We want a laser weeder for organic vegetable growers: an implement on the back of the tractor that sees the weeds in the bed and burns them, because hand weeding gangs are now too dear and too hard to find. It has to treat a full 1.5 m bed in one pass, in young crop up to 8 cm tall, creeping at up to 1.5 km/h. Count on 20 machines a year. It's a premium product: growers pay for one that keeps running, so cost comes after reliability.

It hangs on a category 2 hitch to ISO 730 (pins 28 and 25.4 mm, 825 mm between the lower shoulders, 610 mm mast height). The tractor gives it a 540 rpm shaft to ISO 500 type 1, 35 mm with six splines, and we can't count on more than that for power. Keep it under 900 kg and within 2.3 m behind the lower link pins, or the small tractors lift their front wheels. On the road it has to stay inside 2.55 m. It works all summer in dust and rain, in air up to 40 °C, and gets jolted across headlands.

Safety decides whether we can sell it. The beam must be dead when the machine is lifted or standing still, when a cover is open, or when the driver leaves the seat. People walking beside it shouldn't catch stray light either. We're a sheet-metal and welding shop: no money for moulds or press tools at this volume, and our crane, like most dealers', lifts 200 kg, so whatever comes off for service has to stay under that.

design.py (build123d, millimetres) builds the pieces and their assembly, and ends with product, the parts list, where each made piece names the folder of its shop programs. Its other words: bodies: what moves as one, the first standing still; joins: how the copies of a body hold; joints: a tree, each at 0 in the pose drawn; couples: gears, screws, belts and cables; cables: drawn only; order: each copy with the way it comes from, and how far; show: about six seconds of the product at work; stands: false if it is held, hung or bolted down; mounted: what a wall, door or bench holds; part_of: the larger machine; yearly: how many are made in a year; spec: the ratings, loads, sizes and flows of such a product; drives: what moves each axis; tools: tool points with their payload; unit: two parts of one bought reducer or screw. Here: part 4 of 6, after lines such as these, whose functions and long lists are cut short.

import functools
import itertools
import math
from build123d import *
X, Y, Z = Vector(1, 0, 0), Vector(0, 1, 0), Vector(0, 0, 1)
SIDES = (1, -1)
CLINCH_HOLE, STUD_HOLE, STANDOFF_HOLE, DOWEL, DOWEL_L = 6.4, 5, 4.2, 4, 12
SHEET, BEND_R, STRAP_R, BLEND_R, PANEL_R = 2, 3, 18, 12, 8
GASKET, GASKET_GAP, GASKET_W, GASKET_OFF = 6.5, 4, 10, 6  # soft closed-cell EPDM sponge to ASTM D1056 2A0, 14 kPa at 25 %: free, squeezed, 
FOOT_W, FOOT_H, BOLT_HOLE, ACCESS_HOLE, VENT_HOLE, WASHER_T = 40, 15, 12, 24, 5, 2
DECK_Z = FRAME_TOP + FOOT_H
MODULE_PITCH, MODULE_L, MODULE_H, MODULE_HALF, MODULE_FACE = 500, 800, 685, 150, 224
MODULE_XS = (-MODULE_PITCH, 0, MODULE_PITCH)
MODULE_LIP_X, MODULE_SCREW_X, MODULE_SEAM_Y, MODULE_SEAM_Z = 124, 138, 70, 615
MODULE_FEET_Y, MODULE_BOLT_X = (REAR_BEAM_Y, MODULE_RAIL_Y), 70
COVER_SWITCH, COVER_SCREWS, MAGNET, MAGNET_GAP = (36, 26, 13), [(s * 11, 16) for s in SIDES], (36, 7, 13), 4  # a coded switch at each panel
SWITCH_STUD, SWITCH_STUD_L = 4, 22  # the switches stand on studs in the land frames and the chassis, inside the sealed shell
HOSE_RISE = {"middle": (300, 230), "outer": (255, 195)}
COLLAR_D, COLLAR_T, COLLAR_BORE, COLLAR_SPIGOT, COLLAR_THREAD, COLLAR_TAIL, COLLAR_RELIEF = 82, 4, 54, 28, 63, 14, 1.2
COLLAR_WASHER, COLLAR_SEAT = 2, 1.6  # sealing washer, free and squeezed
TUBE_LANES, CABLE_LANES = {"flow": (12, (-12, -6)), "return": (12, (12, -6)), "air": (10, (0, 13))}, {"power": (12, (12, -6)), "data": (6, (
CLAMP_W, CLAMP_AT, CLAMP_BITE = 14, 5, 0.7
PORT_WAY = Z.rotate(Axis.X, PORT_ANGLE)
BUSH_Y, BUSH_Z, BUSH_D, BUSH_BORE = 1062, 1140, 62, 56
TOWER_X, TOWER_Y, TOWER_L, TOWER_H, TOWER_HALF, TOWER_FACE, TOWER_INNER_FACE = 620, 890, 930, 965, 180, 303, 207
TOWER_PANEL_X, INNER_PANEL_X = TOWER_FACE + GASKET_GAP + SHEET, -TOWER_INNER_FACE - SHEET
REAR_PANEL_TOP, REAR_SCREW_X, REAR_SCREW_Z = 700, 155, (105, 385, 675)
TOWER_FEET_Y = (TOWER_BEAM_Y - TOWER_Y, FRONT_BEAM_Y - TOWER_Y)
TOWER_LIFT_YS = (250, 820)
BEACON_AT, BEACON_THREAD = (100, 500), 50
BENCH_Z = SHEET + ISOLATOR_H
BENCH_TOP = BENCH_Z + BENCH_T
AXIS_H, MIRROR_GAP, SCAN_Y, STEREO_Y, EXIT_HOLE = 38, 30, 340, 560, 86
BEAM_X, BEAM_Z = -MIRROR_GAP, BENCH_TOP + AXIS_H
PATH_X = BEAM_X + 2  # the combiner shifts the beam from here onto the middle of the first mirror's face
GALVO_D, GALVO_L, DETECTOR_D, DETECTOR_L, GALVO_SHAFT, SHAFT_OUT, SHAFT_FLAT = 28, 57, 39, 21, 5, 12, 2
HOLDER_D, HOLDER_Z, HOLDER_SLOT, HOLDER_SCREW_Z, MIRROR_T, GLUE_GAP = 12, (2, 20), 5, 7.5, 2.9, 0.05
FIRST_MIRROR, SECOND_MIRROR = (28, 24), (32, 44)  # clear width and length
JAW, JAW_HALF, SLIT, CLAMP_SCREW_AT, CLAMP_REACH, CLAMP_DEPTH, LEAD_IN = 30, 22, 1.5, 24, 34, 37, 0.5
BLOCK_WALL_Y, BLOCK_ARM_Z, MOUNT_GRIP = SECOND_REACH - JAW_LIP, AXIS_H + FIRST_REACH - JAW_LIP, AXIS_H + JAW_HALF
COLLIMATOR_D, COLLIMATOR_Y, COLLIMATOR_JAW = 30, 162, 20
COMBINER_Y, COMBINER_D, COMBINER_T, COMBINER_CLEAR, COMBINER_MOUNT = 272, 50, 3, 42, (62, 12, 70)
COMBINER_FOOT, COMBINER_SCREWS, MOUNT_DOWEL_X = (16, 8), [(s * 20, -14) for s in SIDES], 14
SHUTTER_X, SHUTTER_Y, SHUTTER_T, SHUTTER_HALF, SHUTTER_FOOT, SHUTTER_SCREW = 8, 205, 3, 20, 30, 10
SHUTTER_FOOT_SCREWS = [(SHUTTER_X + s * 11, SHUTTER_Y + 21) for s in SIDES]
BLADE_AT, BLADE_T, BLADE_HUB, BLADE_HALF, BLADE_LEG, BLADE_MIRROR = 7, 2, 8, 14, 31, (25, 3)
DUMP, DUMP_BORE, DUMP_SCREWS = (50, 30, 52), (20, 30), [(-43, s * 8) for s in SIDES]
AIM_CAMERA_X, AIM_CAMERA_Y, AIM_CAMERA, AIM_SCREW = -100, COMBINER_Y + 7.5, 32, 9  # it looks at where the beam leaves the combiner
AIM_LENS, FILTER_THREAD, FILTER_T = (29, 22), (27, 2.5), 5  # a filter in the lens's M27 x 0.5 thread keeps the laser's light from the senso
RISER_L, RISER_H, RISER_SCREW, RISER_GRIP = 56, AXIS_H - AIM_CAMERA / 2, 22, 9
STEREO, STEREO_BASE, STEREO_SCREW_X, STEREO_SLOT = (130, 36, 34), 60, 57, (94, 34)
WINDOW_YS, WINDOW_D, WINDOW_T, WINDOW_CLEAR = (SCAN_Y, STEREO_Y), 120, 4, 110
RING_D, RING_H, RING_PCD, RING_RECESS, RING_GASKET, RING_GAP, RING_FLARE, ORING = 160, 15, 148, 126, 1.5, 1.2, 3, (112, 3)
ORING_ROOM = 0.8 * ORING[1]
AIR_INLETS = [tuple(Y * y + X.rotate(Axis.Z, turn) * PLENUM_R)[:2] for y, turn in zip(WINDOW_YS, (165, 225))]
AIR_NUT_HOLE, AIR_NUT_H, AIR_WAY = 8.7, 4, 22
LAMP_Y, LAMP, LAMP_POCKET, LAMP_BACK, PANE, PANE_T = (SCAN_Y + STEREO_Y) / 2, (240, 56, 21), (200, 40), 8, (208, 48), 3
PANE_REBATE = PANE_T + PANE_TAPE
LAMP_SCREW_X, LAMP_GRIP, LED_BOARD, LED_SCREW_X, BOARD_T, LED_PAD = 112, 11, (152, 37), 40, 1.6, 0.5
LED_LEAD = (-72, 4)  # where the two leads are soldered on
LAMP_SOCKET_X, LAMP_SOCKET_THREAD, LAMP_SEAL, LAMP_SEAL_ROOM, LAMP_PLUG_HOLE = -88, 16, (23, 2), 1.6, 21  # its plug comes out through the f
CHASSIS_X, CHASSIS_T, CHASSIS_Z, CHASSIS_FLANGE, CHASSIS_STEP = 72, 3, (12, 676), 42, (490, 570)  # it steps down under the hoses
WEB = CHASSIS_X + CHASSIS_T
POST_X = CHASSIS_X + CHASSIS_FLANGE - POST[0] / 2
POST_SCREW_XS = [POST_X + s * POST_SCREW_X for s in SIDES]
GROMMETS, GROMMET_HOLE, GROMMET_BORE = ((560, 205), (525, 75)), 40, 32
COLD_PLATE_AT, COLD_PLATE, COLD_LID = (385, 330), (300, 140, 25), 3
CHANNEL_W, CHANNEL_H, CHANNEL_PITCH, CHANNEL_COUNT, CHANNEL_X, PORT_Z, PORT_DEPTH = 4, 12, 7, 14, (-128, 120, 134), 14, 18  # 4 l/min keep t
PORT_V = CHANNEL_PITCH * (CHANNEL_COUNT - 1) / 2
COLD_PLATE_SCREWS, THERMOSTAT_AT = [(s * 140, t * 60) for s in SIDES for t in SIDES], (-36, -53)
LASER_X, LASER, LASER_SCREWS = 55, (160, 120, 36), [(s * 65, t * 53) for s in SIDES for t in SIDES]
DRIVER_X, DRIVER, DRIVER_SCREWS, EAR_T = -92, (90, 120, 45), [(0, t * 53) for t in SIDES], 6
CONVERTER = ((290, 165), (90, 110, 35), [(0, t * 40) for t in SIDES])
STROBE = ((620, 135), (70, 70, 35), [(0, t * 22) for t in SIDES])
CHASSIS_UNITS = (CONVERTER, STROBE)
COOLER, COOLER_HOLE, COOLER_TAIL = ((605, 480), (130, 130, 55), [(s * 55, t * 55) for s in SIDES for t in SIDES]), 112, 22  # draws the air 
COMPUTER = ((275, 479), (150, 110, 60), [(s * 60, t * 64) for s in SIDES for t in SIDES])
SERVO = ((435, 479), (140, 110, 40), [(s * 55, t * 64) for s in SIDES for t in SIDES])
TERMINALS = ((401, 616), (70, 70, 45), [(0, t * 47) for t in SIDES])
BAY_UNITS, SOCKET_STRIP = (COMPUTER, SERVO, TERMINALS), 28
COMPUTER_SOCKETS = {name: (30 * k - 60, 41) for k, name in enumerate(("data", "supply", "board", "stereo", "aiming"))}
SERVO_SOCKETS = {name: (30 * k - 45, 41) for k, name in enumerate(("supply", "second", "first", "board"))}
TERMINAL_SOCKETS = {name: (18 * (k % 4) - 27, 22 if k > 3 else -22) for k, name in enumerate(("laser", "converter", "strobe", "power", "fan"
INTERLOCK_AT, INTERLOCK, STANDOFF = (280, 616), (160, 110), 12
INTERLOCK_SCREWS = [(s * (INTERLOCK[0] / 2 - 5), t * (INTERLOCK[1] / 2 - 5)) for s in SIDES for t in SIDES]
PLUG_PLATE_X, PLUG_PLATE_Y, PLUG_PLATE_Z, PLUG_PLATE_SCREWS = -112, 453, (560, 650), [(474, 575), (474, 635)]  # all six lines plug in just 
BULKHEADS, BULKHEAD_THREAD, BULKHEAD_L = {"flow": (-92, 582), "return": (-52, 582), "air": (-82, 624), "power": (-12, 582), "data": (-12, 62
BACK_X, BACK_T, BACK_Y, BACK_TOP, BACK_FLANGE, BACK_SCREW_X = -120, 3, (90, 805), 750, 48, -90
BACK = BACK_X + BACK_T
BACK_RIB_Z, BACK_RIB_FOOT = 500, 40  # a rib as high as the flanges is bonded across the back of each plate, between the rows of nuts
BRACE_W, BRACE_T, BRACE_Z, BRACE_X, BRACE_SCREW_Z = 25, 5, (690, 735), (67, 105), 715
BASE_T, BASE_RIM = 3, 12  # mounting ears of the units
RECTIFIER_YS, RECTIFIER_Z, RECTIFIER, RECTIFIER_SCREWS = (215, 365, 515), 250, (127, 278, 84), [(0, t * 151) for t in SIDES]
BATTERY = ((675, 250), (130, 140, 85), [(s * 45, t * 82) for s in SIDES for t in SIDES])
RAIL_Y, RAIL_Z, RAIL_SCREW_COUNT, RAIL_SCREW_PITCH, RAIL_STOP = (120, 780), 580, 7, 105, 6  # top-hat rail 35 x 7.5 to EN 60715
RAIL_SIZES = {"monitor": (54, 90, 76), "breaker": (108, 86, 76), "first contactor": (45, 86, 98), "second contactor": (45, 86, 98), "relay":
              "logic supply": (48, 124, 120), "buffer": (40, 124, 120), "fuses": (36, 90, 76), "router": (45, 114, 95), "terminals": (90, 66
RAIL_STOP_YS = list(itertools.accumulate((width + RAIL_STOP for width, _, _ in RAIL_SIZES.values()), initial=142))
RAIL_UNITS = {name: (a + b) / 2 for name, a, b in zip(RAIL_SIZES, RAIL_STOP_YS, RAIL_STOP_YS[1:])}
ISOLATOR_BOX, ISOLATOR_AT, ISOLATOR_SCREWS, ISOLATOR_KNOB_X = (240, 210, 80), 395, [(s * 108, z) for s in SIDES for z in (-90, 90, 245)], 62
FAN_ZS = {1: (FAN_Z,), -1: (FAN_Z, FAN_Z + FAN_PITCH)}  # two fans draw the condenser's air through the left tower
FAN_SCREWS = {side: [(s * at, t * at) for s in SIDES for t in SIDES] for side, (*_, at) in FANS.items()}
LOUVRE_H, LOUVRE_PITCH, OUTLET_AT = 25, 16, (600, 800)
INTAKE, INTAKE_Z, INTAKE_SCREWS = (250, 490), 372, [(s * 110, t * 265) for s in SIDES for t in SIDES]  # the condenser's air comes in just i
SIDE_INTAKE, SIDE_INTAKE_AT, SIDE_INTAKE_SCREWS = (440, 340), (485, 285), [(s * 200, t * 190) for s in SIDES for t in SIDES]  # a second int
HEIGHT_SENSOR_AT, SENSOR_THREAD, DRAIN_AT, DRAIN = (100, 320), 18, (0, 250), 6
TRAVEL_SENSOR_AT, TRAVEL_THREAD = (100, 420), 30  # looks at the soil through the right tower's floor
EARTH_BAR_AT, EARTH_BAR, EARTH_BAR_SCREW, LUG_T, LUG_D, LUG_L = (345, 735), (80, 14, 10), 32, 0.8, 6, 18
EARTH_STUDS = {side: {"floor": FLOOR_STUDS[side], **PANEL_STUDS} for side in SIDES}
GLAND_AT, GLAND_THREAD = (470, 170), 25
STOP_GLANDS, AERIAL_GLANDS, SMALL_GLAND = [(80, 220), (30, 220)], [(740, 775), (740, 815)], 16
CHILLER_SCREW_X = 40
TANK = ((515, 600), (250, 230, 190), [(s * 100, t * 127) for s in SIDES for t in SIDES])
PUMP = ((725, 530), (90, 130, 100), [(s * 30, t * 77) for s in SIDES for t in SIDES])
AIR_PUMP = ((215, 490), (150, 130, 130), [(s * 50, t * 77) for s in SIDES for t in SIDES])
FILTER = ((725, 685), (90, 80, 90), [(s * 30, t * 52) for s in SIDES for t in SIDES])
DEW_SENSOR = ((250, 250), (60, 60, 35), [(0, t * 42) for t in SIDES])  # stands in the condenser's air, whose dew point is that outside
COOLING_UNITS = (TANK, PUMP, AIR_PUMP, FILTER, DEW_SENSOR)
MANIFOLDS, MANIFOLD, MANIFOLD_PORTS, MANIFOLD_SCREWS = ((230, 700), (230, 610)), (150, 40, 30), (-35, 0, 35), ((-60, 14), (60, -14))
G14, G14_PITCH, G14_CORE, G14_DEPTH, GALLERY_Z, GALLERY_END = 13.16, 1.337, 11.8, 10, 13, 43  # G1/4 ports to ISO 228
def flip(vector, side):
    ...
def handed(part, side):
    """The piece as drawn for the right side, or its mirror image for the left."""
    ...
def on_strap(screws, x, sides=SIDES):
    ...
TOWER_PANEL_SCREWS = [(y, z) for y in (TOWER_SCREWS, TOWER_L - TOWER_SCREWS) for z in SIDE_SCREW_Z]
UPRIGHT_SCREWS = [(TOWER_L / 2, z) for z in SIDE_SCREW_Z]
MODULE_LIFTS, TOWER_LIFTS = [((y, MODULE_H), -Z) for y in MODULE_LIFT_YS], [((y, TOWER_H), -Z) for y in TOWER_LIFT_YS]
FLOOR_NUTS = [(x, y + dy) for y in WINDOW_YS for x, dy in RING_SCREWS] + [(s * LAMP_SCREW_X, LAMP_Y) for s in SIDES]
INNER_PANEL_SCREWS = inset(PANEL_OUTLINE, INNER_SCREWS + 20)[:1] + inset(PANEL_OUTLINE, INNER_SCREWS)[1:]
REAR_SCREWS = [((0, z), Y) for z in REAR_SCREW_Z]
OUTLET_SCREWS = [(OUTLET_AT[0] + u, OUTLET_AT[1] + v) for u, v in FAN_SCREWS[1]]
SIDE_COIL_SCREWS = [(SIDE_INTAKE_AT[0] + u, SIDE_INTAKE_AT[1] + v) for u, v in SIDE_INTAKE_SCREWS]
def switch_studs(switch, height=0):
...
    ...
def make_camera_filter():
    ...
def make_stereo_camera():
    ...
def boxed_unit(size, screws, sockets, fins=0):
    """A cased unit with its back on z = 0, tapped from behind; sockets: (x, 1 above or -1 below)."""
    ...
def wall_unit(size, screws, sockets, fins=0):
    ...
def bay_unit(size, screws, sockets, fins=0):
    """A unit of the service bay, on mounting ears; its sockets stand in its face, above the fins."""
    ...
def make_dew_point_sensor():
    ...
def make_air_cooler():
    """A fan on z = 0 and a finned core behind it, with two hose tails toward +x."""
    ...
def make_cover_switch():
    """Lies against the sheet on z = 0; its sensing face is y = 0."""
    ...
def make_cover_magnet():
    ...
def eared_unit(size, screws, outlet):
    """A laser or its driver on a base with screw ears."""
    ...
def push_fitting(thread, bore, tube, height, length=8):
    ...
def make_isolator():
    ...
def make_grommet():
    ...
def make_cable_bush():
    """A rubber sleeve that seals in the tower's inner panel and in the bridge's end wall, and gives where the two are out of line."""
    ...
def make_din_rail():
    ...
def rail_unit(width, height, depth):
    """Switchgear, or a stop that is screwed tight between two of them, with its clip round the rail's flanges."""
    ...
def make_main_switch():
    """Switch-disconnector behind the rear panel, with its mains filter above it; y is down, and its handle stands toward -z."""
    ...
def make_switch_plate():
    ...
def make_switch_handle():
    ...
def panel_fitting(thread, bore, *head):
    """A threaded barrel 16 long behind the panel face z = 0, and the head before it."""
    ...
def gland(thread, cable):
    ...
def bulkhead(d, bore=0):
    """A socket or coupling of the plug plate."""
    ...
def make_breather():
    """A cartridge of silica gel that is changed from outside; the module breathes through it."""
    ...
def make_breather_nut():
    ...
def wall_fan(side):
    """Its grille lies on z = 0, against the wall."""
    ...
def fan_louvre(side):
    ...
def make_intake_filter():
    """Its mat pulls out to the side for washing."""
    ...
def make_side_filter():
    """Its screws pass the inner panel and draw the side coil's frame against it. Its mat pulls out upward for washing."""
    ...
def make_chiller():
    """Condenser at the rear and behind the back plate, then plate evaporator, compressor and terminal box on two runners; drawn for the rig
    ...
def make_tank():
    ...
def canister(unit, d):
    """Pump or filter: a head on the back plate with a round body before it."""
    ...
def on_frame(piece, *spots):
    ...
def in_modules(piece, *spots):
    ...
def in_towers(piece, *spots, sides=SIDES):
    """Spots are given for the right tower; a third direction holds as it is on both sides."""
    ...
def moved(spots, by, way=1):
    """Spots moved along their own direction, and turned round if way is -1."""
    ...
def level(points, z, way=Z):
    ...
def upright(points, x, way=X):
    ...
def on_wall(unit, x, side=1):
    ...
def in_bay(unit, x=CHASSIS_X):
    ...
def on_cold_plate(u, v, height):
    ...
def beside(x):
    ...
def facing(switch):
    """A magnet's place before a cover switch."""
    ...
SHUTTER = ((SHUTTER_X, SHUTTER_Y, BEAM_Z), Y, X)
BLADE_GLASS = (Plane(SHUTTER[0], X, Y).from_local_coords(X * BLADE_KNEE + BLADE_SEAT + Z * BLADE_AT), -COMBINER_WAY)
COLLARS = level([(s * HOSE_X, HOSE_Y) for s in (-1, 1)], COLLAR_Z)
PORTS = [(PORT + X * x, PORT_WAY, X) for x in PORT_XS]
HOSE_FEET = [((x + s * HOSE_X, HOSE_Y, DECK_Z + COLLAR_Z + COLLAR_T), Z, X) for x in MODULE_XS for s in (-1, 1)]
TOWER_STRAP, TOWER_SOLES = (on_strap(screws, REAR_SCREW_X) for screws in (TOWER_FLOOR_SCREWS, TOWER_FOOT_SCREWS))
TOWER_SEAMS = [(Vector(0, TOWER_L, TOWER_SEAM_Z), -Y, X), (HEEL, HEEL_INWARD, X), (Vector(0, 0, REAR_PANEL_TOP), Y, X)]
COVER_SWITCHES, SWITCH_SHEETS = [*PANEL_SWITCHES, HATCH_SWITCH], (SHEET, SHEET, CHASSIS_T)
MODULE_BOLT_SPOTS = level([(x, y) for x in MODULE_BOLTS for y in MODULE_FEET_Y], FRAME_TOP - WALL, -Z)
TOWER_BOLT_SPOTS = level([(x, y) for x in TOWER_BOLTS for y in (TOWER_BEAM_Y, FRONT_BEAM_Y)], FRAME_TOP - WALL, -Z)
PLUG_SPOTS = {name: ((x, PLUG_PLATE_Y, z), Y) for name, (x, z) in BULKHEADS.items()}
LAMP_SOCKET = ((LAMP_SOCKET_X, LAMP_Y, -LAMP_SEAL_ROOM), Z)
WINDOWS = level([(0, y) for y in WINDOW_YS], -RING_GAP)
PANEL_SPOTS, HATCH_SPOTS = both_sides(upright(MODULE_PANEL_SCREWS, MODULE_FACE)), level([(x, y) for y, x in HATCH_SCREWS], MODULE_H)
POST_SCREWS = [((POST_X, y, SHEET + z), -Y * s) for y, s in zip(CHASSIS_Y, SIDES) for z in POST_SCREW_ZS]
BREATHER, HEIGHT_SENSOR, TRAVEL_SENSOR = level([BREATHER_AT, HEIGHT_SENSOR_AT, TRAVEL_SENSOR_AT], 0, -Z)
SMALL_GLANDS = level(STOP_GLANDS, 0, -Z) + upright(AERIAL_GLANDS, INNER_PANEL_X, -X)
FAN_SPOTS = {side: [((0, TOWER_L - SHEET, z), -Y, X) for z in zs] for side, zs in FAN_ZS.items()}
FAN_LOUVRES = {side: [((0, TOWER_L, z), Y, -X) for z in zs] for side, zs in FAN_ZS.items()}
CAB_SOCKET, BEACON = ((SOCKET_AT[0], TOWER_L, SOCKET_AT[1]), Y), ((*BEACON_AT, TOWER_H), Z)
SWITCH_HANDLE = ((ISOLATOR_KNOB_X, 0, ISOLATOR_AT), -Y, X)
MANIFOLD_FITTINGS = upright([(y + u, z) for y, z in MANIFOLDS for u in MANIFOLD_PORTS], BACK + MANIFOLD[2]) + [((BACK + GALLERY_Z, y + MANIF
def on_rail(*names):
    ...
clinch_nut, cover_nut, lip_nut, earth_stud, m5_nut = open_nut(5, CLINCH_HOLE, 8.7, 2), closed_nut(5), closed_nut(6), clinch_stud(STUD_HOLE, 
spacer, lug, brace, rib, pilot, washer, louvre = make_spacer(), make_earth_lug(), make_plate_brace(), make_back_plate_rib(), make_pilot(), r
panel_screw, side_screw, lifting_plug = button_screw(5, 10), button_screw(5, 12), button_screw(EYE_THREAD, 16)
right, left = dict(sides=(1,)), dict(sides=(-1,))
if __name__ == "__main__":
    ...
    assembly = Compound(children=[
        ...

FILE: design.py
        *in_modules(lifting_plug, *moved(on_strap(MODULE_LIFTS, MODULE_SCREW_X), 0, -1)),  # Module lifting plug
        *in_modules(make_right_module_land_frame(), beside(MODULE_FACE - SHEET)),  # Right module land frame
        *in_modules(make_left_module_land_frame(), beside(SHEET - MODULE_FACE)),  # Left module land frame
        *in_modules(cover_nut, *moved(PANEL_SPOTS, -SHEET, -1)),  # Module panel nut
        *in_modules(make_module_gasket(), *[beside(s * (MODULE_FACE + GASKET_GAP / 2)) for s in SIDES]),  # Module gasket
        *in_modules(make_module_panel(), *[beside(s * (MODULE_FACE + GASKET_GAP + SHEET / 2)) for s in SIDES]),  # Module panel
        *in_modules(make_right_module_stiffener(), beside(MODULE_FACE + GASKET_GAP)),  # Right module stiffener
        *in_modules(make_left_module_stiffener(), beside(-MODULE_FACE - GASKET_GAP)),  # Left module stiffener
        *in_modules(spacer, *PANEL_SPOTS),  # Module panel spacer
        *in_modules(side_screw, *moved(PANEL_SPOTS, GASKET_GAP + SHEET)),  # Module panel screw
        *in_modules(cover_nut, *moved(HATCH_SPOTS, -SHEET, -1)),  # Hatch nut
        *in_modules(make_hatch_gasket(), ((0, 0, MODULE_H + GASKET_GAP / 2), -X, Z)),  # Hatch gasket
        *in_modules(make_hatch(), ((0, 0, MODULE_H + GASKET_GAP + SHEET / 2), -X, Z)),  # Hatch
        *in_modules(spacer, *HATCH_SPOTS),  # Hatch spacer
        *in_modules(side_screw, *moved(HATCH_SPOTS, GASKET_GAP + SHEET)),  # Hatch screw
        *in_modules(make_cover_switch(), *COVER_SWITCHES),  # Cover switch
        *in_modules(clinch_stud(SWITCH_STUD, SWITCH_STUD_L), *[spot for switch, t in zip(COVER_SWITCHES, SWITCH_SHEETS) for spot in switch_studs(switch, -t)]),  # Cover switch screw
        *in_modules(insert_nut(SWITCH_STUD, 7, 3.2, 5), *[spot for switch in COVER_SWITCHES for spot in switch_studs(switch, COVER_SWITCH[2])]),  # Cover switch nut
        *in_modules(make_cover_magnet(), *map(facing, COVER_SWITCHES)),  # Cover magnet
        *in_modules(make_breather(), BREATHER),  # Breather
        *in_modules(make_breather_nut(), *moved([BREATHER], -SHEET, -1)),  # Breather nut
        *on_frame(washer, *MODULE_BOLT_SPOTS),  # Module washer
        *on_frame(cap_screw(10, 20), *moved(MODULE_BOLT_SPOTS, WASHER_T)),  # Module bolt
        *in_modules(make_hose_collar(), *COLLARS),  # Hose collar
        *in_modules(ring(COLLAR_THREAD, COLLAR_D - 4, -COLLAR_WASHER, 0), *COLLARS),  # Collar washer
        *in_modules(nut(COLLAR_THREAD, 70, 8), *moved(COLLARS, -COLLAR_SEAT - SHEET, -1)),  # Collar nut
        *on_frame(collar_insert(TUBE_LANES), *moved(HOSE_FEET[::2], COLLAR_SPIGOT)),  # Tube insert
        *on_frame(collar_insert(CABLE_LANES), *moved(HOSE_FEET[1::2], COLLAR_SPIGOT)),  # Cable insert
        *on_frame(handed(corrugated_hose(HOSE_SHIFTS[4], HOSE_RISE["outer"]), -1), *HOSE_FEET[:2]),  # Left hose
        *on_frame(corrugated_hose(HOSE_SHIFTS[2], HOSE_RISE["middle"]), *HOSE_FEET[2:4]),  # Middle hose
        *on_frame(corrugated_hose(HOSE_SHIFTS[4], HOSE_RISE["outer"]), *HOSE_FEET[4:]),  # Right hose
        *on_frame(make_hose_clamp(), *moved(HOSE_FEET, CLAMP_AT), *moved(PORTS, COLLAR_T + CLAMP_AT + 6)),  # Hose clamp

        *in_modules(make_window_ring(), *[(*spot, X) for spot in WINDOWS]),  # Window ring
        *in_modules(o_ring(*ORING), *moved(WINDOWS, -WINDOW_T - ORING_ROOM / 2)),  # Window seal
        *in_modules(ring(0, WINDOW_D, -WINDOW_T, 0), *WINDOWS),  # Window
        *in_modules(make_window_gasket(), *[(*spot, X) for spot in WINDOWS]),  # Window gasket
        *in_modules(closed_nut(4), *level(FLOOR_NUTS, SHEET)),  # Floor nut
        *in_modules(cap_screw(4, 20), *level(FLOOR_NUTS[:-2], -RING_H, -Z)),  # Window screw
        *in_modules(make_lamp_body(), ((0, LAMP_Y, 0), -Z, X)),  # Lamp body
        *in_modules(circuit_board(LED_BOARD, LED_SCREWS, LED_PAD), ((0, LAMP_Y, -LAMP_BACK), -Z, X)),  # Thermal pad
        *in_modules(make_led_board(), ((0, LAMP_Y, -LAMP_BACK - LED_PAD), -Z, X)),  # LED board
        *in_modules(cap_screw(3, 6), *level([(s * LED_SCREW_X, LAMP_Y) for s in SIDES], -LAMP_BACK - LED_PAD - BOARD_T, -Z)),  # LED screw
        *in_modules(make_pane_tape(), ((0, LAMP_Y, PANE_REBATE - LAMP[2]), -Z, X)),  # Pane tape
        *in_modules(make_lamp_pane(), ((0, LAMP_Y, PANE_T - LAMP[2]), -Z, X)),  # Lamp pane
        *in_modules(cap_screw(4, 16), *level(FLOOR_NUTS[-2:], -LAMP_GRIP, -Z)),  # Lamp screw
        *in_modules(round_part((0, -6), (LAMP_SOCKET_THREAD / 2, -6), (LAMP_SOCKET_THREAD / 2, 0), (9.5, 0), (9.5, 3), (6, 3), (6, 14), (0, 14)), LAMP_SOCKET),  # Lamp socket
        *in_modules(o_ring(*LAMP_SEAL), *moved([LAMP_SOCKET], LAMP_SEAL_ROOM / 2)),  # Lamp seal
        *in_modules(open_nut(6, AIR_NUT_HOLE, 11, AIR_NUT_H), *level(AIR_INLETS, SHEET)),  # Air nut
        *in_modules(push_fitting(6, 4, 8, 22, 4.5), *level(AIR_INLETS, SHEET + AIR_NUT_H)),  # Air fitting
        *in_modules(make_isolator(), *level(ISOLATORS, SHEET)),  # Isolator
        *in_modules(make_optical_plate(), ((0, 0, BENCH_Z), Z, X)),  # Optical plate
        *in_modules(cap_screw(6, 16), *level(ISOLATORS, BENCH_TOP)),  # Isolator screw
        *in_modules(round_part((0, 0), (1.6, 0), (2, 0.4), (2, DOWEL_L - 0.4), (1.6, DOWEL_L), (0, DOWEL_L)), *level(BENCH_DOWELS, BENCH_TOP - DOWEL_L / 2)),  # Dowel
        *in_modules(make_scanner_block(), ((0, SCAN_Y, BENCH_TOP), Z, X)),  # Scanner block
        *in_modules(make_collimator_clamp(), ((PATH_X, COLLIMATOR_Y, BENCH_TOP), Z, X)),  # Collimator clamp
        *in_modules(make_combiner_mount(), ((PATH_X, COMBINER_Y, BENCH_TOP), Z, COMBINER_WAY)),  # Combiner mount
        *in_modules(cap_screw(5, 70), *level(MOUNT_SCREWS, BENCH_TOP + MOUNT_GRIP)),  # Mount screw
        *in_modules(cap_screw(5, 16), *level(COMBINER_BOLTS, BENCH_TOP + COMBINER_FOOT[1])),  # Combiner screw
        *in_modules(cap_screw(5, 35), ((BEAM_X - JAW_HALF, SCAN_Y - CLAMP_SCREW_AT, BENCH_TOP + BLOCK_ARM_Z + JAW / 2), -X),
                    *level([(CLAMP_SCREW_AT, SCAN_Y + BLOCK_WALL_Y + JAW / 2), (PATH_X - CLAMP_SCREW_AT, COLLIMATOR_Y)], BEAM_Z + JAW_HALF)),  # Clamp screw
        *in_modules(galvo_case(), *GALVOS),  # Galvo case
        *in_modules(ring(10, 18, -51, -10), *GALVOS),  # Galvo coil
        *in_modules(ring(GALVO_SHAFT, 11, -5, 0), *moved(GALVOS, -2), *moved(GALVOS, -53)),  # Galvo bearing
        *in_modules(ring(0, 34, -70, -68), *GALVOS),  # Galvo encoder
        *in_modules(galvo_rotor(), *GALVOS),  # Galvo rotor
        *in_modules(make_mirror_holder(), *GALVOS),  # Mirror holder
        *in_modules(round_part((0, -4), (1.15, -4), (1.5, -3.65), (1.5, 0), (0, 0)), *[(Vector(at) + way * HOLDER_SCREW_Z + out.normalized() * (SHAFT_FLAT + 4), out) for at, way, out in GALVOS]),  # Holder screw
        *in_modules(scan_mirror(*FIRST_MIRROR), GALVOS[0]),  # First mirror
        *in_modules(scan_mirror(*SECOND_MIRROR), GALVOS[1]),  # Second mirror
        *in_modules(make_collimator(), ((PATH_X, COLLIMATOR_Y, BEAM_Z), Y)),  # Collimator
        *in_modules(ring(0, COMBINER_D, -COMBINER_T, 0), *moved([((PATH_X, COMBINER_Y, BEAM_Z), Z.cross(COMBINER_WAY))], COMBINER_MOUNT[1] / 2)),  # Combiner
        *in_modules(make_shutter_bracket(), ((SHUTTER_X, SHUTTER_Y, BENCH_TOP), Z, X)),  # Shutter bracket
        *in_modules(cap_screw(4, 12), *level(SHUTTER_FOOT_SCREWS, BENCH_TOP + SHUTTER_T)),  # Shutter bracket screw
        *in_modules(solenoid_case(), SHUTTER),  # Shutter solenoid
        *in_modules(solenoid_rotor(), SHUTTER),  # Shutter rotor
        *in_modules(cap_screw(3, 8), *[((SHUTTER_X, SHUTTER_Y + SHUTTER_T, BEAM_Z + s * SHUTTER_SCREW), Y) for s in SIDES]),  # Solenoid screw
        *in_modules(make_shutter_blade(), *moved([SHUTTER], BLADE_AT)),  # Shutter blade
        *in_modules(m5_nut, *moved([SHUTTER], BLADE_AT + BLADE_T)),  # Blade nut
        *in_modules(ring(0, BLADE_MIRROR[0], 0, BLADE_MIRROR[1]), BLADE_GLASS),  # Shutter mirror
        *in_modules(make_beam_dump(), *DUMPS),  # Beam dump
        *in_modules(cap_screw(5, 60), *level(DUMP_BOLTS, BENCH_TOP + DUMP[2])),  # Dump screw
        *in_modules(make_camera_riser(), ((AIM_CAMERA_X, AIM_CAMERA_Y, BENCH_TOP), Z, X)),  # Camera riser
        *in_modules(make_aim_camera(), ((AIM_CAMERA_X, AIM_CAMERA_Y, BEAM_Z - AIM_CAMERA / 2), Z, X)),  # Aiming camera
        *in_modules(make_camera_filter(), ((AIM_CAMERA_X + AIM_CAMERA / 2 + AIM_LENS[1], AIM_CAMERA_Y, BEAM_Z), X)),  # Camera filter
        *in_modules(cap_screw(4, 16), *level(AIM_SCREWS, BENCH_TOP + RISER_H - RISER_GRIP, -Z)),  # Aiming camera screw
        *in_modules(cap_screw(4, 30), *level(RISER_SCREWS, BENCH_TOP + RISER_H)),  # Riser screw
        *in_modules(make_stereo_camera(), ((0, STEREO_Y, BENCH_TOP), Z, X)),  # Stereo camera
        *in_modules(cap_screw(4, 40), *level(STEREO_SCREWS, BENCH_TOP + STEREO[2])),  # Stereo camera screw

        *in_modules(make_chassis()),  # Chassis
        *in_modules(make_chassis_rib()),  # Chassis rib
        *in_modules(make_chassis_post(), *[((POST_X, y, SHEET), Z, X) for y in MODULE_FEET_Y]),  # Chassis post
        *in_modules(cap_screw(5, 12), *POST_SCREWS),  # Post screw
        *in_modules(sunk_screw(6, 30), *level([(x, y) for x in POST_SCREW_XS for y in MODULE_FEET_Y], -FOOT_H, -Z)),  # Chassis screw
        *in_modules(make_grommet(), *upright(GROMMETS, CHASSIS_X)),  # Grommet
        *in_modules(make_cold_plate(), on_cold_plate(0, 0, 0)),  # Cold plate
        *in_modules(make_cold_plate_lid(), on_cold_plate(0, 0, 0)),  # Cold plate lid
        *in_modules(push_fitting(G14, 8, 12, 22), *[(on_cold_plate(*port)[0], -Y) for port in COLD_PORTS]),  # Cold plate fitting
        *in_modules(round_part(*shank(4, 6), (8, 0), (8, 12), (0, 12)), on_cold_plate(*THERMOSTAT_AT, COLD_PLATE[2])),  # Thermostat
        *in_modules(cap_screw(5, 16), *upright(unit_screws((COLD_PLATE_AT, 0, COLD_PLATE_SCREWS)), WEB)),  # Cold plate screw
        *in_modules(eared_unit(LASER, LASER_SCREWS, 30), on_cold_plate(LASER_X, 0, COLD_PLATE[2])),  # Diode laser
        *in_modules(eared_unit(DRIVER, DRIVER_SCREWS, 6), on_cold_plate(DRIVER_X, 0, COLD_PLATE[2])),  # Laser driver

        *in_modules(cap_screw(4, 16), *[on_cold_plate(u, v, COLD_PLATE[2] + EAR_T) for u, v in LASER_HOLES]),  # Laser screw
        *in_modules(bay_unit(*COMPUTER[1:], COMPUTER_SOCKETS, fins=14), in_bay(COMPUTER)),  # Computer
        *in_modules(bay_unit(*SERVO[1:], SERVO_SOCKETS, fins=12), in_bay(SERVO)),  # Galvo servo
        *in_modules(bay_unit(*TERMINALS[1:], TERMINAL_SOCKETS), in_bay(TERMINALS)),  # Module terminals
        *in_modules(clinch_nut, *upright(unit_screws(*BAY_UNITS), WEB)),  # Bay nut
        *in_modules(panel_screw, *upright(unit_screws(*BAY_UNITS), CHASSIS_X - BASE_T, -X)),  # Bay screw
        *in_modules(boxed_unit(*CONVERTER[1:], [(-25, 1), (25, 1)]), on_wall(CONVERTER, WEB)),  # Converter
        *in_modules(boxed_unit(*STROBE[1:], [(-23, 1), (23, 1), (-23, -1)], fins=6), on_wall(STROBE, WEB)),  # Strobe driver
        *in_modules(cap_screw(4, 10), *upright(unit_screws(*CHASSIS_UNITS), CHASSIS_X, -X)),  # Unit screw
        *in_modules(make_air_cooler(), ((CHASSIS_X, *COOLER[0]), -X, -Z)),  # Air cooler
        *in_modules(cap_screw(4, 10), *upright(unit_screws(COOLER), WEB)),  # Cooler screw
        *in_modules(make_plug_plate()),  # Plug plate
        *in_modules(clinch_nut, *upright(PLUG_PLATE_SCREWS, CHASSIS_X - CHASSIS_T, -X)),  # Plug plate nut
        *in_modules(panel_screw, *upright(PLUG_PLATE_SCREWS, WEB)),  # Plug plate screw
        *in_modules(bulkhead(24, 8), PLUG_SPOTS["flow"], PLUG_SPOTS["return"]),  # Coolant coupling
        *in_modules(bulkhead(18, 8), PLUG_SPOTS["air"]),  # Air coupling
        *in_modules(bulkhead(23), PLUG_SPOTS["power"]),  # Power socket
        *in_modules(bulkhead(12), PLUG_SPOTS["data"]),  # Data socket
        *in_modules(bulkhead(12), PLUG_SPOTS["stop"]),  # Stop socket
        *in_modules(nut(BULKHEAD_THREAD, 24, 5), *moved(PLUG_SPOTS.values(), -CHASSIS_T, -1)),  # Bulkhead nut
        *in_modules(ring(3, STANDOFF_HOLE, 0, STANDOFF), *upright(unit_screws((INTERLOCK_AT, 0, INTERLOCK_SCREWS)), WEB, -X)),  # Standoff
        *in_modules(make_interlock_board(), in_bay([INTERLOCK_AT], WEB - STANDOFF)),  # Interlock board
        *in_modules(cap_screw(3, 8), *upright(unit_screws((INTERLOCK_AT, 0, INTERLOCK_SCREWS)), WEB - STANDOFF - BOARD_T, -X)),  # Board screw

        *in_towers(make_right_tower_floor(), **right),  # Right tower floor
        *in_towers(make_left_tower_floor(), **left),  # Left tower floor
        *in_towers(make_tower_seam_strip(), *moved(TOWER_SEAMS, SHEET)),  # Tower seam strip
        *in_towers(make_tower_foot(), *[((0, y, -FOOT_H), Z, X) for y in TOWER_FEET_Y]),  # Tower foot
        *in_towers(pilot, *level([(0, y) for y in TOWER_FEET_Y], -FOOT_H, -Z)),  # Tower pilot
        *in_towers(make_right_tower_hood(), **right),  # Right tower hood
        *in_towers(make_left_tower_hood(), **left),  # Left tower hood
        *in_towers(make_right_upper_band(), **right),  # Right upper band
        *in_towers(make_left_upper_band(), **left),  # Left upper band
        *in_towers(make_right_lower_band(), **right),  # Right lower band
        *in_towers(make_left_lower_band(), **left),  # Left lower band
        *in_towers(make_right_inner_band(), **right),  # Right inner band
        *in_towers(make_left_inner_band(), **left),  # Left inner band
        *in_towers(lip_nut, *moved(TOWER_STRAP + TOWER_SOLES, 2 * SHEET)),  # Tower lip nut
        *in_towers(button_screw(6, 10), *moved(TOWER_STRAP, 0, -1)),  # Tower strap screw
        *in_towers(sunk_screw(6, 25), *moved(TOWER_SOLES, -FOOT_H, -1)),  # Tower foot screw
        *in_towers(make_tower_lifting_bar(), *[((0, y, TOWER_H - 2 * SHEET), Z, X) for y in TOWER_LIFT_YS]),  # Tower lifting bar
        *in_towers(lifting_plug, *moved(on_strap(TOWER_LIFTS, REAR_SCREW_X), 0, -1)),  # Tower lifting plug
        *in_towers(make_right_tower_land_frame(), beside(TOWER_FACE - SHEET), **right),  # Right tower land frame
        *in_towers(make_left_tower_land_frame(), beside(TOWER_FACE - SHEET), **left),  # Left tower land frame
        *in_towers(make_right_rear_panel(), **right),  # Right rear panel
        *in_towers(make_left_rear_panel(), **left),  # Left rear panel
        *in_towers(clinch_nut, *moved(on_strap(REAR_SCREWS, REAR_SCREW_X), 2 * SHEET)),  # Rear panel nut
        *in_towers(panel_screw, *moved(on_strap(REAR_SCREWS, REAR_SCREW_X), 0, -1)),  # Rear panel screw
        *in_towers(cover_nut, *upright(TOWER_PANEL_SCREWS, TOWER_FACE - SHEET, -X)),  # Tower panel nut
        *in_towers(make_tower_gasket(), beside(TOWER_FACE + GASKET_GAP / 2)),  # Tower gasket
        *in_towers(make_tower_panel(), beside(TOWER_FACE + GASKET_GAP + SHEET / 2)),  # Tower panel
        *in_towers(make_right_tower_stiffener(), beside(TOWER_FACE + GASKET_GAP), **right),  # Right tower stiffener
        *in_towers(make_left_tower_stiffener(), beside(TOWER_FACE + GASKET_GAP), **left),  # Left tower stiffener
        *in_towers(spacer, *upright(TOWER_PANEL_SCREWS, TOWER_FACE)),  # Tower panel spacer
        *in_towers(side_screw, *upright(TOWER_PANEL_SCREWS, TOWER_PANEL_X)),  # Tower panel screw
        *in_towers(cover_nut, *upright(UPRIGHT_SCREWS, TOWER_PANEL_X - 2 * SHEET, -X)),  # Upright nut
        *in_towers(button_screw(5, 8), *upright(UPRIGHT_SCREWS, TOWER_PANEL_X)),  # Upright screw
        *in_towers(clinch_nut, *upright(INNER_PANEL_SCREWS, SHEET - TOWER_INNER_FACE)),  # Inner panel nut
        *in_towers(make_right_inner_panel(), beside(INNER_PANEL_X + SHEET / 2), **right),  # Right inner panel
        *in_towers(make_left_inner_panel(), beside(INNER_PANEL_X + SHEET / 2), **left),  # Left inner panel
        *in_towers(panel_screw, *upright(INNER_PANEL_SCREWS, INNER_PANEL_X, -X)),  # Inner panel screw
        *on_frame(washer, *TOWER_BOLT_SPOTS),  # Tower washer
        *on_frame(cap_screw(10, 20), *moved(TOWER_BOLT_SPOTS, WASHER_T)),  # Tower bolt
        *in_towers(make_cable_bush(), ((-TOWER_INNER_FACE, BUSH_Y - TOWER_Y, BUSH_Z - DECK_Z), X)),  # Cable bush
        *in_towers(panel_fitting(BEACON_THREAD, 0, (35, 0), (35, 42), (43, 44), (43, 60), (34, 68), (12, 68), (10, 90), (0, 90)), BEACON, **right),  # Emission beacon
        *in_towers(nut(BEACON_THREAD, 58, 7), *moved([BEACON], -SHEET, -1), **right),  # Beacon nut
        *in_towers(panel_fitting(22, 0, (15, 0), (15, 4), (11.5, 4), (11.5, 22), (9, 22), (9, 8), (0, 8)), CAB_SOCKET, **right),  # Cab socket
        *in_towers(nut(22, 28, 6), *moved([CAB_SOCKET], -SHEET, -1), **right),  # Fitting nut
        *in_towers(gland(SMALL_GLAND, 6.5), *SMALL_GLANDS, **right),  # Small gland
        *in_towers(nut(SMALL_GLAND, 22, 6), *moved(SMALL_GLANDS, -SHEET, -1), **right),  # Small gland nut
        *in_towers(gland(GLAND_THREAD, 14), ((INNER_PANEL_X, *GLAND_AT), -X), **right),  # Cable gland
        *in_towers(nut(GLAND_THREAD, 32, 6), ((-TOWER_INNER_FACE, *GLAND_AT), X), **right),  # Gland nut
        *in_towers(make_main_switch(), ((0, SHEET, ISOLATOR_AT), Y, X), **right),  # Main switch
        *in_towers(make_switch_plate(), SWITCH_HANDLE, **right),  # Switch plate
        *in_towers(make_switch_handle(), SWITCH_HANDLE, **right),  # Switch handle
        *in_towers(panel_screw, *[((x, 0, ISOLATOR_AT + z), -Y) for x, z in ISOLATOR_SCREWS], **right),  # Switch screw
        *in_towers(wall_fan(1), *FAN_SPOTS[1], **right),  # Filter fan
        *in_towers(louvre, *FAN_LOUVRES[1], ((INNER_PANEL_X, *OUTLET_AT), -X, -Y), **right),  # Filter louvre
        *in_towers(clinch_nut, *upright(OUTLET_SCREWS, -TOWER_INNER_FACE), **right),  # Outlet nut
        *in_towers(panel_screw, *upright(OUTLET_SCREWS, INNER_PANEL_X - BASE_T, -X), **right),  # Outlet screw
        *in_towers(wall_fan(-1), *FAN_SPOTS[-1], **left),  # Condenser fan
        *in_towers(fan_louvre(-1), *FAN_LOUVRES[-1], **left),  # Exhaust louvre
        *[copy for s in SIDES for copy in in_towers(side_screw, *[((u, TOWER_L + BASE_T, z + v), Y) for z in FAN_ZS[s] for u, v in FAN_SCREWS[s]], sides=(s,))],  # Fan screw
        *in_towers(make_intake_filter(), ((0, 0, INTAKE_Z), -Y, X), **left),  # Intake filter
        *in_towers(panel_screw, *[((x, SHEET, INTAKE_Z + z), Y) for x, z in INTAKE_SCREWS], **left),  # Intake screw
        *in_towers(make_condenser_gasket(), ((0, SHEET + GASKET_GAP / 2, INTAKE_Z), Z, Y), **left),  # Condenser gasket
        *in_towers(make_side_filter(), ((INNER_PANEL_X, *SIDE_INTAKE_AT), -X, Y), **left),  # Side filter
        *in_towers(side_screw, *upright(SIDE_COIL_SCREWS, INNER_PANEL_X - BASE_T, -X), **left),  # Side filter screw
        *in_towers(panel_fitting(SENSOR_THREAD, 0, (12, 0), (12, 4), (9, 4), (9, 12), (0, 12)), HEIGHT_SENSOR),  # Height sensor
        *in_towers(nut(SENSOR_THREAD, 24, 4), *moved([HEIGHT_SENSOR], -SHEET, -1)),  # Sensor nut
        *in_towers(panel_fitting(TRAVEL_THREAD, 0, (19, 0), (19, 5), (15, 5), (15, 45), (13, 45), (13, 30), (0, 30)), TRAVEL_SENSOR, **right),  # Travel sensor
        *in_towers(nut(TRAVEL_THREAD, 36, 5), *moved([TRAVEL_SENSOR], -SHEET, -1), **right),  # Travel sensor nut
        *in_towers(make_electrics_plate(), **right),  # Electrics plate
        *in_towers(make_cooling_plate(), **left),  # Cooling plate
        *[copy for s in SIDES for copy in in_towers(rib, ((BACK_X, sum(BACK_Y) / 2, BACK_RIB_Z), Z, X * s), sides=(s,))],  # Back plate rib
        *in_towers(cap_screw(6, 16), *level([(BACK_SCREW_X, y) for y in TOWER_FEET_Y], SHEET + BACK_T)),  # Back plate screw
        *in_towers(clinch_nut, *upright(ELECTRICS_NUTS, BACK_X, -X), **right),  # Electrics nut
        *in_towers(clinch_nut, *upright(COOLING_NUTS, BACK_X, -X), **left),  # Cooling nut
        *[copy for s in SIDES for copy in in_towers(brace, *[((0, y, 0), Z, X * s) for y in TOWER_FEET_Y], sides=(s,))],  # Plate brace
        *in_towers(side_screw, *upright(BRACE_SCREWS, BACK + BRACE_T)),  # Brace head screw
        *in_towers(cap_screw(6, 20), *level([(-BACK_SCREW_X, y) for y in TOWER_FEET_Y], SHEET + BRACE_T)),  # Brace foot screw
        *in_towers(make_earth_bar(), on_wall([EARTH_BAR_AT], BACK)),  # Earth bar
        *in_towers(button_screw(5, 16), *upright(EARTH_BAR_SCREWS, BACK + EARTH_BAR[2])),  # Earth bar screw
        *[copy for s in SIDES for copy in in_towers(earth_stud, *EARTH_STUDS[s].values(), sides=(s,))],  # Earth stud
        *[copy for s in SIDES for copy in in_towers(lug, *[(at, way, flip(along, s)) for at, way, along in moved(EARTH_STUDS[s].values(), SHEET)], sides=(s,))],  # Earth lug
        *[copy for s in SIDES for copy in in_towers(m5_nut, *moved(EARTH_STUDS[s].values(), SHEET + LUG_T), sides=(s,))],  # Earth nut
        *in_towers(wall_unit(RECTIFIER, RECTIFIER_SCREWS, [(-35, 1), (35, 1)], fins=9), *[on_wall(unit, BACK) for unit in RECTIFIERS], **right),  # Rectifier
        *in_towers(panel_screw, *upright(unit_screws(*RECTIFIERS), BACK + BASE_T), **right),  # Rectifier screw
        *in_towers(wall_unit(*BATTERY[1:], [(0, 1)]), on_wall(BATTERY, BACK), **right),  # Battery
        *in_towers(panel_screw, *upright(unit_screws(BATTERY), BACK + BASE_T), **right),  # Battery screw
        *in_towers(make_din_rail(), ((BACK, sum(RAIL_Y) / 2, RAIL_Z), X, Y), **right),  # DIN rail
        *in_towers(panel_screw, *upright(RAIL_SCREWS, BACK + 1), **right),  # Rail screw
        *in_towers(rail_unit(RAIL_STOP, 50, 36), *[((BACK, y, RAIL_Z), X, Y) for y in RAIL_STOP_YS], **right),  # Rail clamp
        *on_rail("monitor"),  # Mains monitor
        *on_rail("breaker"),  # Breakers
        *on_rail("first contactor", "second contactor"),  # Contactor
        *on_rail("relay"),  # Safety relay
        *on_rail("logic supply"),  # Logic supply
        *on_rail("buffer"),  # Buffer unit
        *on_rail("fuses"),  # Branch fuses
        *on_rail("router"),  # Router
        *on_rail("terminals"),  # Tower terminals
        *in_towers(make_chiller(), ((0, 0, SHEET), Z, X), **left),  # Chiller
        *in_towers(cap_screw(6, 20), *level([(s * CHILLER_SCREW_X, y) for s in SIDES for y in TOWER_FEET_Y], SHEET + 6), **left),  # Chiller screw
        *in_towers(make_tank(), on_wall(TANK, BACK, -1), **left),  # Tank
        *in_towers(canister(PUMP, 84), on_wall(PUMP, BACK, -1), **left),  # Pump
        *in_towers(canister(AIR_PUMP, 124), on_wall(AIR_PUMP, BACK, -1), **left),  # Air pump
        *in_towers(canister(FILTER, 70), on_wall(FILTER, BACK, -1), **left),  # Filter
        *in_towers(make_dew_point_sensor(), on_wall(DEW_SENSOR, BACK, -1), **left),  # Dew point sensor
        *in_towers(make_manifold(), *[on_wall([at], BACK, -1) for at in MANIFOLDS], **left),  # Manifold
        *in_towers(push_fitting(G14, 8, 12, 22), *MANIFOLD_FITTINGS, **left),  # Manifold fitting
        *in_towers(cap_screw(5, 35), *upright(MANIFOLD_BOLTS, BACK + MANIFOLD[2]), **left),  # Manifold screw
        *in_towers(panel_screw, *upright(unit_screws(*COOLING_UNITS), BACK + BASE_T), **left),  # Cooling screw
    ])


# ---------------------------------------------------------------- Cables and tubes
# Rails:  230 V 50 Hz, 30 A from the generator, whose neutral is earthed, through the main switch, the mains monitor and a residual-current breaker with outgoing fuses.
#         The monitor's contactor closes only within 195 to 253 V and 45 to 55 Hz, so a shaft at idle or at 1000 rpm feeds nothing.
#         Laser branch, 20 A: two contactors in series, then three rectifiers, each 48 V 32 A for one module (18 A in work, 26 A at most, 2 x 4 mm2).
#         Cooling branch, 16 A: chiller, which also feeds the pump, the air pump and both condenser fans, 10 A in all; it sets the fans' speed by its condensing pressure, over a 0 to 10 V lead each.
#         Logic branch, 4 A: filter fan and the 24 V 20 A supply.
#         24 V, held up for 10 minutes by the buffer unit and its battery, and not switched by the contactors, goes to the branch fuses:
#         6 A for each module (3.5 A, 2 x 1.5 mm2 in its power cable), 2 A for each stop line, and 2 A each for safety relay, router and cab.
#         In a module: 48 V to the laser driver, the strobe driver and the converter, which gives +-24 V 10 A (25 A pulses) to the servo;
#         24 V to the computer (4 A fuse), the cooler's fan and the interlock board (1 A each).
# Loads:  both galvanometers and their encoders - galvo servo - one screened cable each; the servo takes differential set points from the interlock board and reports both positions to it.
#         Diode laser and its thermistor - laser driver - three leads. Shutter solenoid 24 V 0.4 A and its two position contacts - interlock board - one cable.
#         LED strobe 44 V 12 A, in flashes of 0.2 ms at 30 Hz, 3.2 W in the mean - strobe driver - one cable; the stereo camera's exposure line fires it, and it triggers the aiming camera.
#         Stereo and aiming cameras - computer - USB; computer - interlock board - CAN; computers, chiller, cab display - router - Ethernet; both aerials - router - coaxial cable.
# Stop:   both stop buttons, the key switch, the chiller's flow contact, and the cab's stop button, arming button, seat switch and lift switch each have inputs of their own at the safety relay.
#         A stop opens both contactors, which cuts lasers and galvanometers, and both stop lines, so that the springs shut the shutters; the computers run on.
#         Only the button in the cab arms it again, with the seat taken and the contactors and the boards' relays read back open. An empty seat opens the stop lines at once, and after 2 s it is a stop.
#         The key on the implement locks the lasers out and can't arm them. Beacon, sounder and lamp warn from 5 s before arming, for as long as the lasers are armed.
# Permit: armed, the relay closes the stop lines only while the seat is taken, the lift switch is closed, the travel sensor reads 0.05 to 2 km/h forward and both height sensors see the soil between 600 and 800 mm.
#         The lift switch has two contacts and sits on the tractor's lift, like the seat switch a part of the cab's kit; its cam opens it 40 mm above the working height.
#         Once the stereo cameras find the second mirrors less than 767 mm above the soil, the cab display calls for more height.
#         So a halt, a headland lift, tall crop or a clod on a sensor shuts the shutters, and the driver stays seated: work goes on once the machine is down and moving.
#         In a module both stop lines pass the three cover switches. The driver's enable line passes both relays, the cold plate's thermostat and the shutter's open contact,
#         and comparators block the firing line while a mirror stands outside the field.
# Earth:  each mains cable has an earth core. In each tower a bar on the back plate takes it, with a lead to a stud on the floor strap and on each of the three panels;
#         hood and bands are bonded by bare faces under their screws. The frame has a stud of its own, with a lead to the generator.
# Fluids: inhibited water and glycol from the tank through pump, filter and chiller to the flow manifold, through the three modules side by side, and back by the return manifold.
#         Each takes 4 l/min through its cold plate and then its air cooler, 0.7 kW in work and 1.1 kW at most. The air pump blows 40 l/min through each window ring.
# Dew:    the chiller keeps the coolant 3 K above the highest dew point, between 22 and 31 C: its own sensor gives that outside, and the boards' humidity sensors
#         those in the modules, by way of computers and router. Above a dew point of 28 C it stops the pump, and the flow contact opens. The breathers dry the modules' air.
# The plugs and hose tails at the ends, and the ties that hold the runs to the plates, aren't drawn

def rounded(corners, d, radius=None):
    """Points and directions along straight runs, with bends of three and a half diameters, or of that radius, between them."""
    corners = [Vector(c) for c in corners]
    ways = [(b - a).normalized() for a, b in zip(corners, corners[1:])]
    rooms = [(b - a).length / (1 if k in (0, len(ways) - 1) else 2) - 0.5 for k, (a, b) in enumerate(zip(corners, corners[1:]))]
    points = [(corners[0], ways[0])]
    for k, corner in enumerate(corners[1:-1]):
        reach = min(max((radius or 3.5 * d) * math.tan(math.radians(ways[k].get_angle(ways[k + 1])) / 2), d), rooms[k], rooms[k + 1])
        points += [(corner - ways[k] * reach, ways[k]), (corner + ways[k + 1] * reach, ways[k + 1])]
    return points + [(corners[-1], ways[-1])]


def cable(d, finish, points):
    return {"d": d, "finish": finish, "through": [["frame", [round(v, 2) for v in at], [round(v, 4) for v in way]] for at, way in points]}


def lead(d, finish, corners, radius=None):
    return cable(d, finish, rounded(corners, d, radius))


def of_module(m, *corners):
    return [Vector(MODULE_XS[m], 0, DECK_Z) + c for c in corners]


def of_tower(side, *corners):
    return [Vector(side * TOWER_X, TOWER_Y, DECK_Z) + flip(c, side) for c in corners]


def in_bush(side, lane, x=-TOWER_INNER_FACE):
    """A cable's place in the bush: nine round the rim and three in the middle."""
    r, turn = (21.5, 40 * lane) if lane < 9 else (7.5, 120 * lane)
    return of_tower(side, Vector(x, BUSH_Y - TOWER_Y, BUSH_Z - DECK_Z) + Y.rotate(Axis.X, turn) * r)[0]


def trunk(line, finish, m, bush_lane, drop_x, in_tower):
    """From the plug plate of module m up its left or right hose, through the bridge, and down at drop_x to a unit in that side's tower."""
    side, (d, lane) = (1, CABLE_LANES[line]) if line in CABLE_LANES else (-1, TUBE_LANES[line])
    k = 2 * m + (side > 0)
    foot = Vector(HOSE_FEET[k][0])
    path, end = hose_path(HOSE_SHIFTS[k], HOSE_RISE["middle" if m == 1 else "outer"])
    across = lambda at, way: Plane(foot + at, X - way * way.X, way).from_local_coords(lane)
    mouth, port, bush = across(Vector(), Z), across(end, -PORT_WAY), in_bush(side, bush_lane)
    plug, foot_of_bend = of_module(m, Vector(PLUG_SPOTS[line][0]) + Y * BULKHEAD_L)[0], Vector(mouth.X, mouth.Y, DECK_Z + BULKHEADS[line][1])
    rise = rounded([plug, plug + Y * 15, foot_of_bend, mouth], d)
    arch = [(across(path @ (i / 8), path % (i / 8)), path % (i / 8)) for i in range(9)]
    fall = rounded([port, port - PORT_WAY * 29, (port.X, bush.Y, bush.Z), in_bush(side, bush_lane, drop_x), *of_tower(side, *in_tower)], d)
    return cable(d, finish, rise + arch + fall)


def socket(unit, along, end, wall=WEB):
    (y, z), (_, width, _), _ = unit
    return Vector(wall + 19, y + along, z + end * (width / 2 + 8))


def looped(a, b, z):
    """From one terminal to another by way of a level run at z."""
    return [a, (a.X, a.Y, z), (b.X, b.Y, z), b]


def reached(point, z):
    """Upright onto a terminal, from a level run at z."""
    return [(point.X, point.Y, z), point]

def terminal(name, along, end, depth=30):
    return Vector(BACK + depth, RAIL_UNITS[name] + along, RAIL_Z + end * RAIL_SIZES[name][1] / 2)


BLACK, GREY, ORANGE, BLUE, RED, GREEN, YELLOW = (f"{colour} rubber" for colour in ("black", "grey", "orange", "blue", "red", "green", "yellow"))
PLUG_X = WEB - STANDOFF - BOARD_T
PLUGS = {"supply": (-42, 46), "computer": (-71, 22), "covers": (20, 46), "stop": (52, 46), "laser": (71, 16), "shutter": (71, -20), "servo": (-42, -46), "thermostat": (56, -46)}  # on the interlock board, from its middle
LASER_FACE = CHASSIS_X - COLD_PLATE[2] - 20
PORT_X, PORT_Y, TAIL_X, TAIL_Z = CHASSIS_X - PORT_Z, COLD_PLATE_AT[0] - COLD_PLATE[0] / 2 - 6, CHASSIS_X - 0.75 * COOLER[1][2], COOLER[0][1] - COOLER[1][0] / 2 - 10
TAIL_YS, DRIVER_TOP = [COOLER[0][0] - s * COOLER_TAIL for s in SIDES], COLD_PLATE_AT[1] + DRIVER[1] / 2 - 14


def from_board(name, x):
    """Out of a plug of the interlock board, square to it, as far as x."""
    y, z = INTERLOCK_AT[0] - PLUGS[name][0], INTERLOCK_AT[1] + PLUGS[name][1]
    return [(PLUG_X, y, z), (x, y, z)]


def from_bay(unit, sockets, name, x, drop=None):
    """Out of a socket in the service bay as far as x, and then upright to the height drop."""
    ((y, z), (_, _, depth), _), (u, v) = unit, sockets[name]
    return [(CHASSIS_X - depth - 8, y - u, z + v), (x, y - u, z + v)] + [(x, y - u, drop)] * bool(drop)


from_computer, from_servo, from_fuses = (functools.partial(from_bay, *pair) for pair in zip(BAY_UNITS, (COMPUTER_SOCKETS, SERVO_SOCKETS, TERMINAL_SOCKETS)))


def through_grommet(k, dy, dz, out, back):
    y, z = GROMMETS[k]
    return [(out, y + dy, z + dz), (back, y + dy, z + dz)]


def behind(line, y):
    """From the back of a socket on the plug plate, rearward to y."""
    x, z = BULKHEADS[line]
    return [(x, PLUG_PLATE_Y - 16, z), (x, y, z)]


def switch_end(k, end, run):
    """Out of the rear or front end of a cover switch."""
    at, way, along = COVER_SWITCHES[k]
    middle = at + way.cross(along) * COVER_SWITCH[1] / 2 + way * COVER_SWITCH[2] / 2
    return [middle + Y * end * (COVER_SWITCH[0] / 2 + reach) for reach in (0, run)]


MODULE_LEADS = [
    (10, ORANGE, [behind("power", 420)[0], *from_fuses("power", -18)[::-1]]),
    (6, BLUE, [*behind("data", 405), *from_computer("data", -32, 600)[::-1]]),
    (6, GREY, [*behind("stop", 405), (-25, 350, 645), *from_board("stop", -10)[::-1]]),
    (8, BLACK, [*from_fuses("laser", -6, 540), (-8, 440, 470), (-8, 490, 440), (20, 505, 412), (20, 505, DRIVER_TOP)]),  # 48 V to the laser driver
    (6, BLACK, [*from_fuses("converter", 0, 540), (-12, 410, 420), (-14, 500, 240), *through_grommet(0, -8, -4, 15, 110), *reached(socket(CONVERTER, -25, 1), 262)]),  # 48 V to the converter
    (5, BLACK, [*from_fuses("strobe", 2, 560), (-20, 400, 420), (-21, 520, 260), *through_grommet(0, 7, 7, 5, 110), *reached(socket(STROBE, 23, 1), 212)]),  # 48 V to the strobe driver
    (5, RED, [*from_fuses("computer", 2), *from_computer("supply", -16, 600)[::-1]]),  # 24 V
    (4, RED, [*from_fuses("board", 4, 668), *from_board("supply", 25)[::-1]]),
    (3, RED, [*from_fuses("fan", 6, 662), *reached(Vector(55, 552, COOLER[0][1] + COOLER[1][1] / 2), 662)]),
    (5, BLACK, [*from_servo("supply", 8, 450), (15, 545, 400), (45, 548, 260), *through_grommet(0, -7, 7, 45, 94), *reached(socket(CONVERTER, 25, 1), 248)]),
    *[(d, colour, [(LASER_FACE, 432, COLD_PLATE_AT[1] + v), (LASER_FACE, 410, COLD_PLATE_AT[1] + v)]) for d, colour, v in ((6, RED, 20), (6, BLACK, -20), (3, GREY, 35))],
    (5, GREY, [*from_servo("first", 8, 230), *reached(Vector(BEAM_X, SCAN_Y, 188), 230)]),
    (5, GREY, [*from_servo("second", 9, 460), (-4, 450, 400), (-4, 495, 290), (0, 495, BEAM_Z), (0, 468, BEAM_Z)]),
    (5, BLUE, [*from_computer("aiming", -40), *reached(Vector(AIM_CAMERA_X, AIM_CAMERA_Y, 94), 450)]),
    (5, BLUE, [*from_computer("stereo", -14, 270), (-25, 440, 215), *reached(Vector(0, STEREO_Y, 76), 130)]),
    (4, GREY, [*from_board("computer", 25), *from_computer("board", -10, 560)[::-1]]),
    (5, GREY, [*from_board("servo", 20), *from_servo("board", 8, 550)[::-1]]),
    (4, GREY, [*from_board("laser", 20), (20, 186, 600), (20, 186, 405), *reached(Vector(20, 470, DRIVER_TOP), 405)]),
    (5, BLACK, [*from_board("shutter", 36), (36, 184, 570), (40, 184, 220), *reached(Vector(SHUTTER_X, SHUTTER_Y - 11, BEAM_Z + 14), 150)]),
    (3, GREY, [*from_board("thermostat", 42), (45, 193, 550), (45, 193, 410), *reached(Vector(41, 421, 285), 410)]),
    (3, GREY, [*reached(socket(STROBE, -23, 1), 200)[::-1], *through_grommet(0, 9, -5, 110, 25), (25, STEREO_Y, 150), (25, STEREO_Y, BENCH_TOP + STEREO[2])]),  # exposure line
    (3, GREY, [*reached(socket(STROBE, -27, 1), 195)[::-1], *through_grommet(0, 3, -10, 104, 0), (AIM_CAMERA_X - 11, AIM_CAMERA_Y, 180), (AIM_CAMERA_X - 11, AIM_CAMERA_Y, BEAM_Z + AIM_CAMERA / 2)]),  # trigger line
    (6, BLACK, [socket(STROBE, -23, -1), (94, 597, 45), (150, 590, 60), *through_grommet(1, 7, 3, 150, 20), (LAMP_SOCKET_X, LAMP_Y, 110), (LAMP_SOCKET_X, LAMP_Y, 12.4)]),
    *[(1.5, colour, looped(Vector(LAMP_SOCKET_X, LAMP_Y + y, -LAMP_SEAL_ROOM - 6), Vector(LED_LEAD[0], LAMP_Y + y, -LAMP_BACK - LED_PAD - BOARD_T), -16)) for y, colour in ((-LED_LEAD[1], RED), (LED_LEAD[1], BLACK))],
    (4, YELLOW, [*from_board("covers", 20), (20, 235, 673), (20, 168, 668), (-160, 168, 660), (-160, 340, 575), *switch_end(1, -1, 42)[::-1]]),  # from switch to switch
    (4, YELLOW, [*switch_end(1, 1, 30), (-160, 448, 575), (-160, 705, 660), (160, 705, 660), (160, 448, 575), *switch_end(0, 1, 30)[::-1]]),
    (4, YELLOW, [*switch_end(0, -1, 30), (150, 352, 575), *switch_end(2, 1, 40)[::-1]]),
    (12, BLUE, [*behind("flow", 130), (BULKHEADS["flow"][0], 130, COLD_PLATE_AT[1] - PORT_V), (PORT_X, 130, COLD_PLATE_AT[1] - PORT_V), (PORT_X, PORT_Y, COLD_PLATE_AT[1] - PORT_V)]),
    (12, RED, [(PORT_X, PORT_Y, COLD_PLATE_AT[1] + PORT_V), (PORT_X, 140, COLD_PLATE_AT[1] + PORT_V), (-32, 140, COLD_PLATE_AT[1] + PORT_V), (-32, 520, 345), *reached(Vector(TAIL_X, TAIL_YS[0], TAIL_Z), 345)]),
    (12, RED, [*behind("return", 385), (BULKHEADS["return"][0], 385, 480), (BULKHEADS["return"][0], TAIL_YS[1], 345), *reached(Vector(TAIL_X, TAIL_YS[1], TAIL_Z), 345)]),
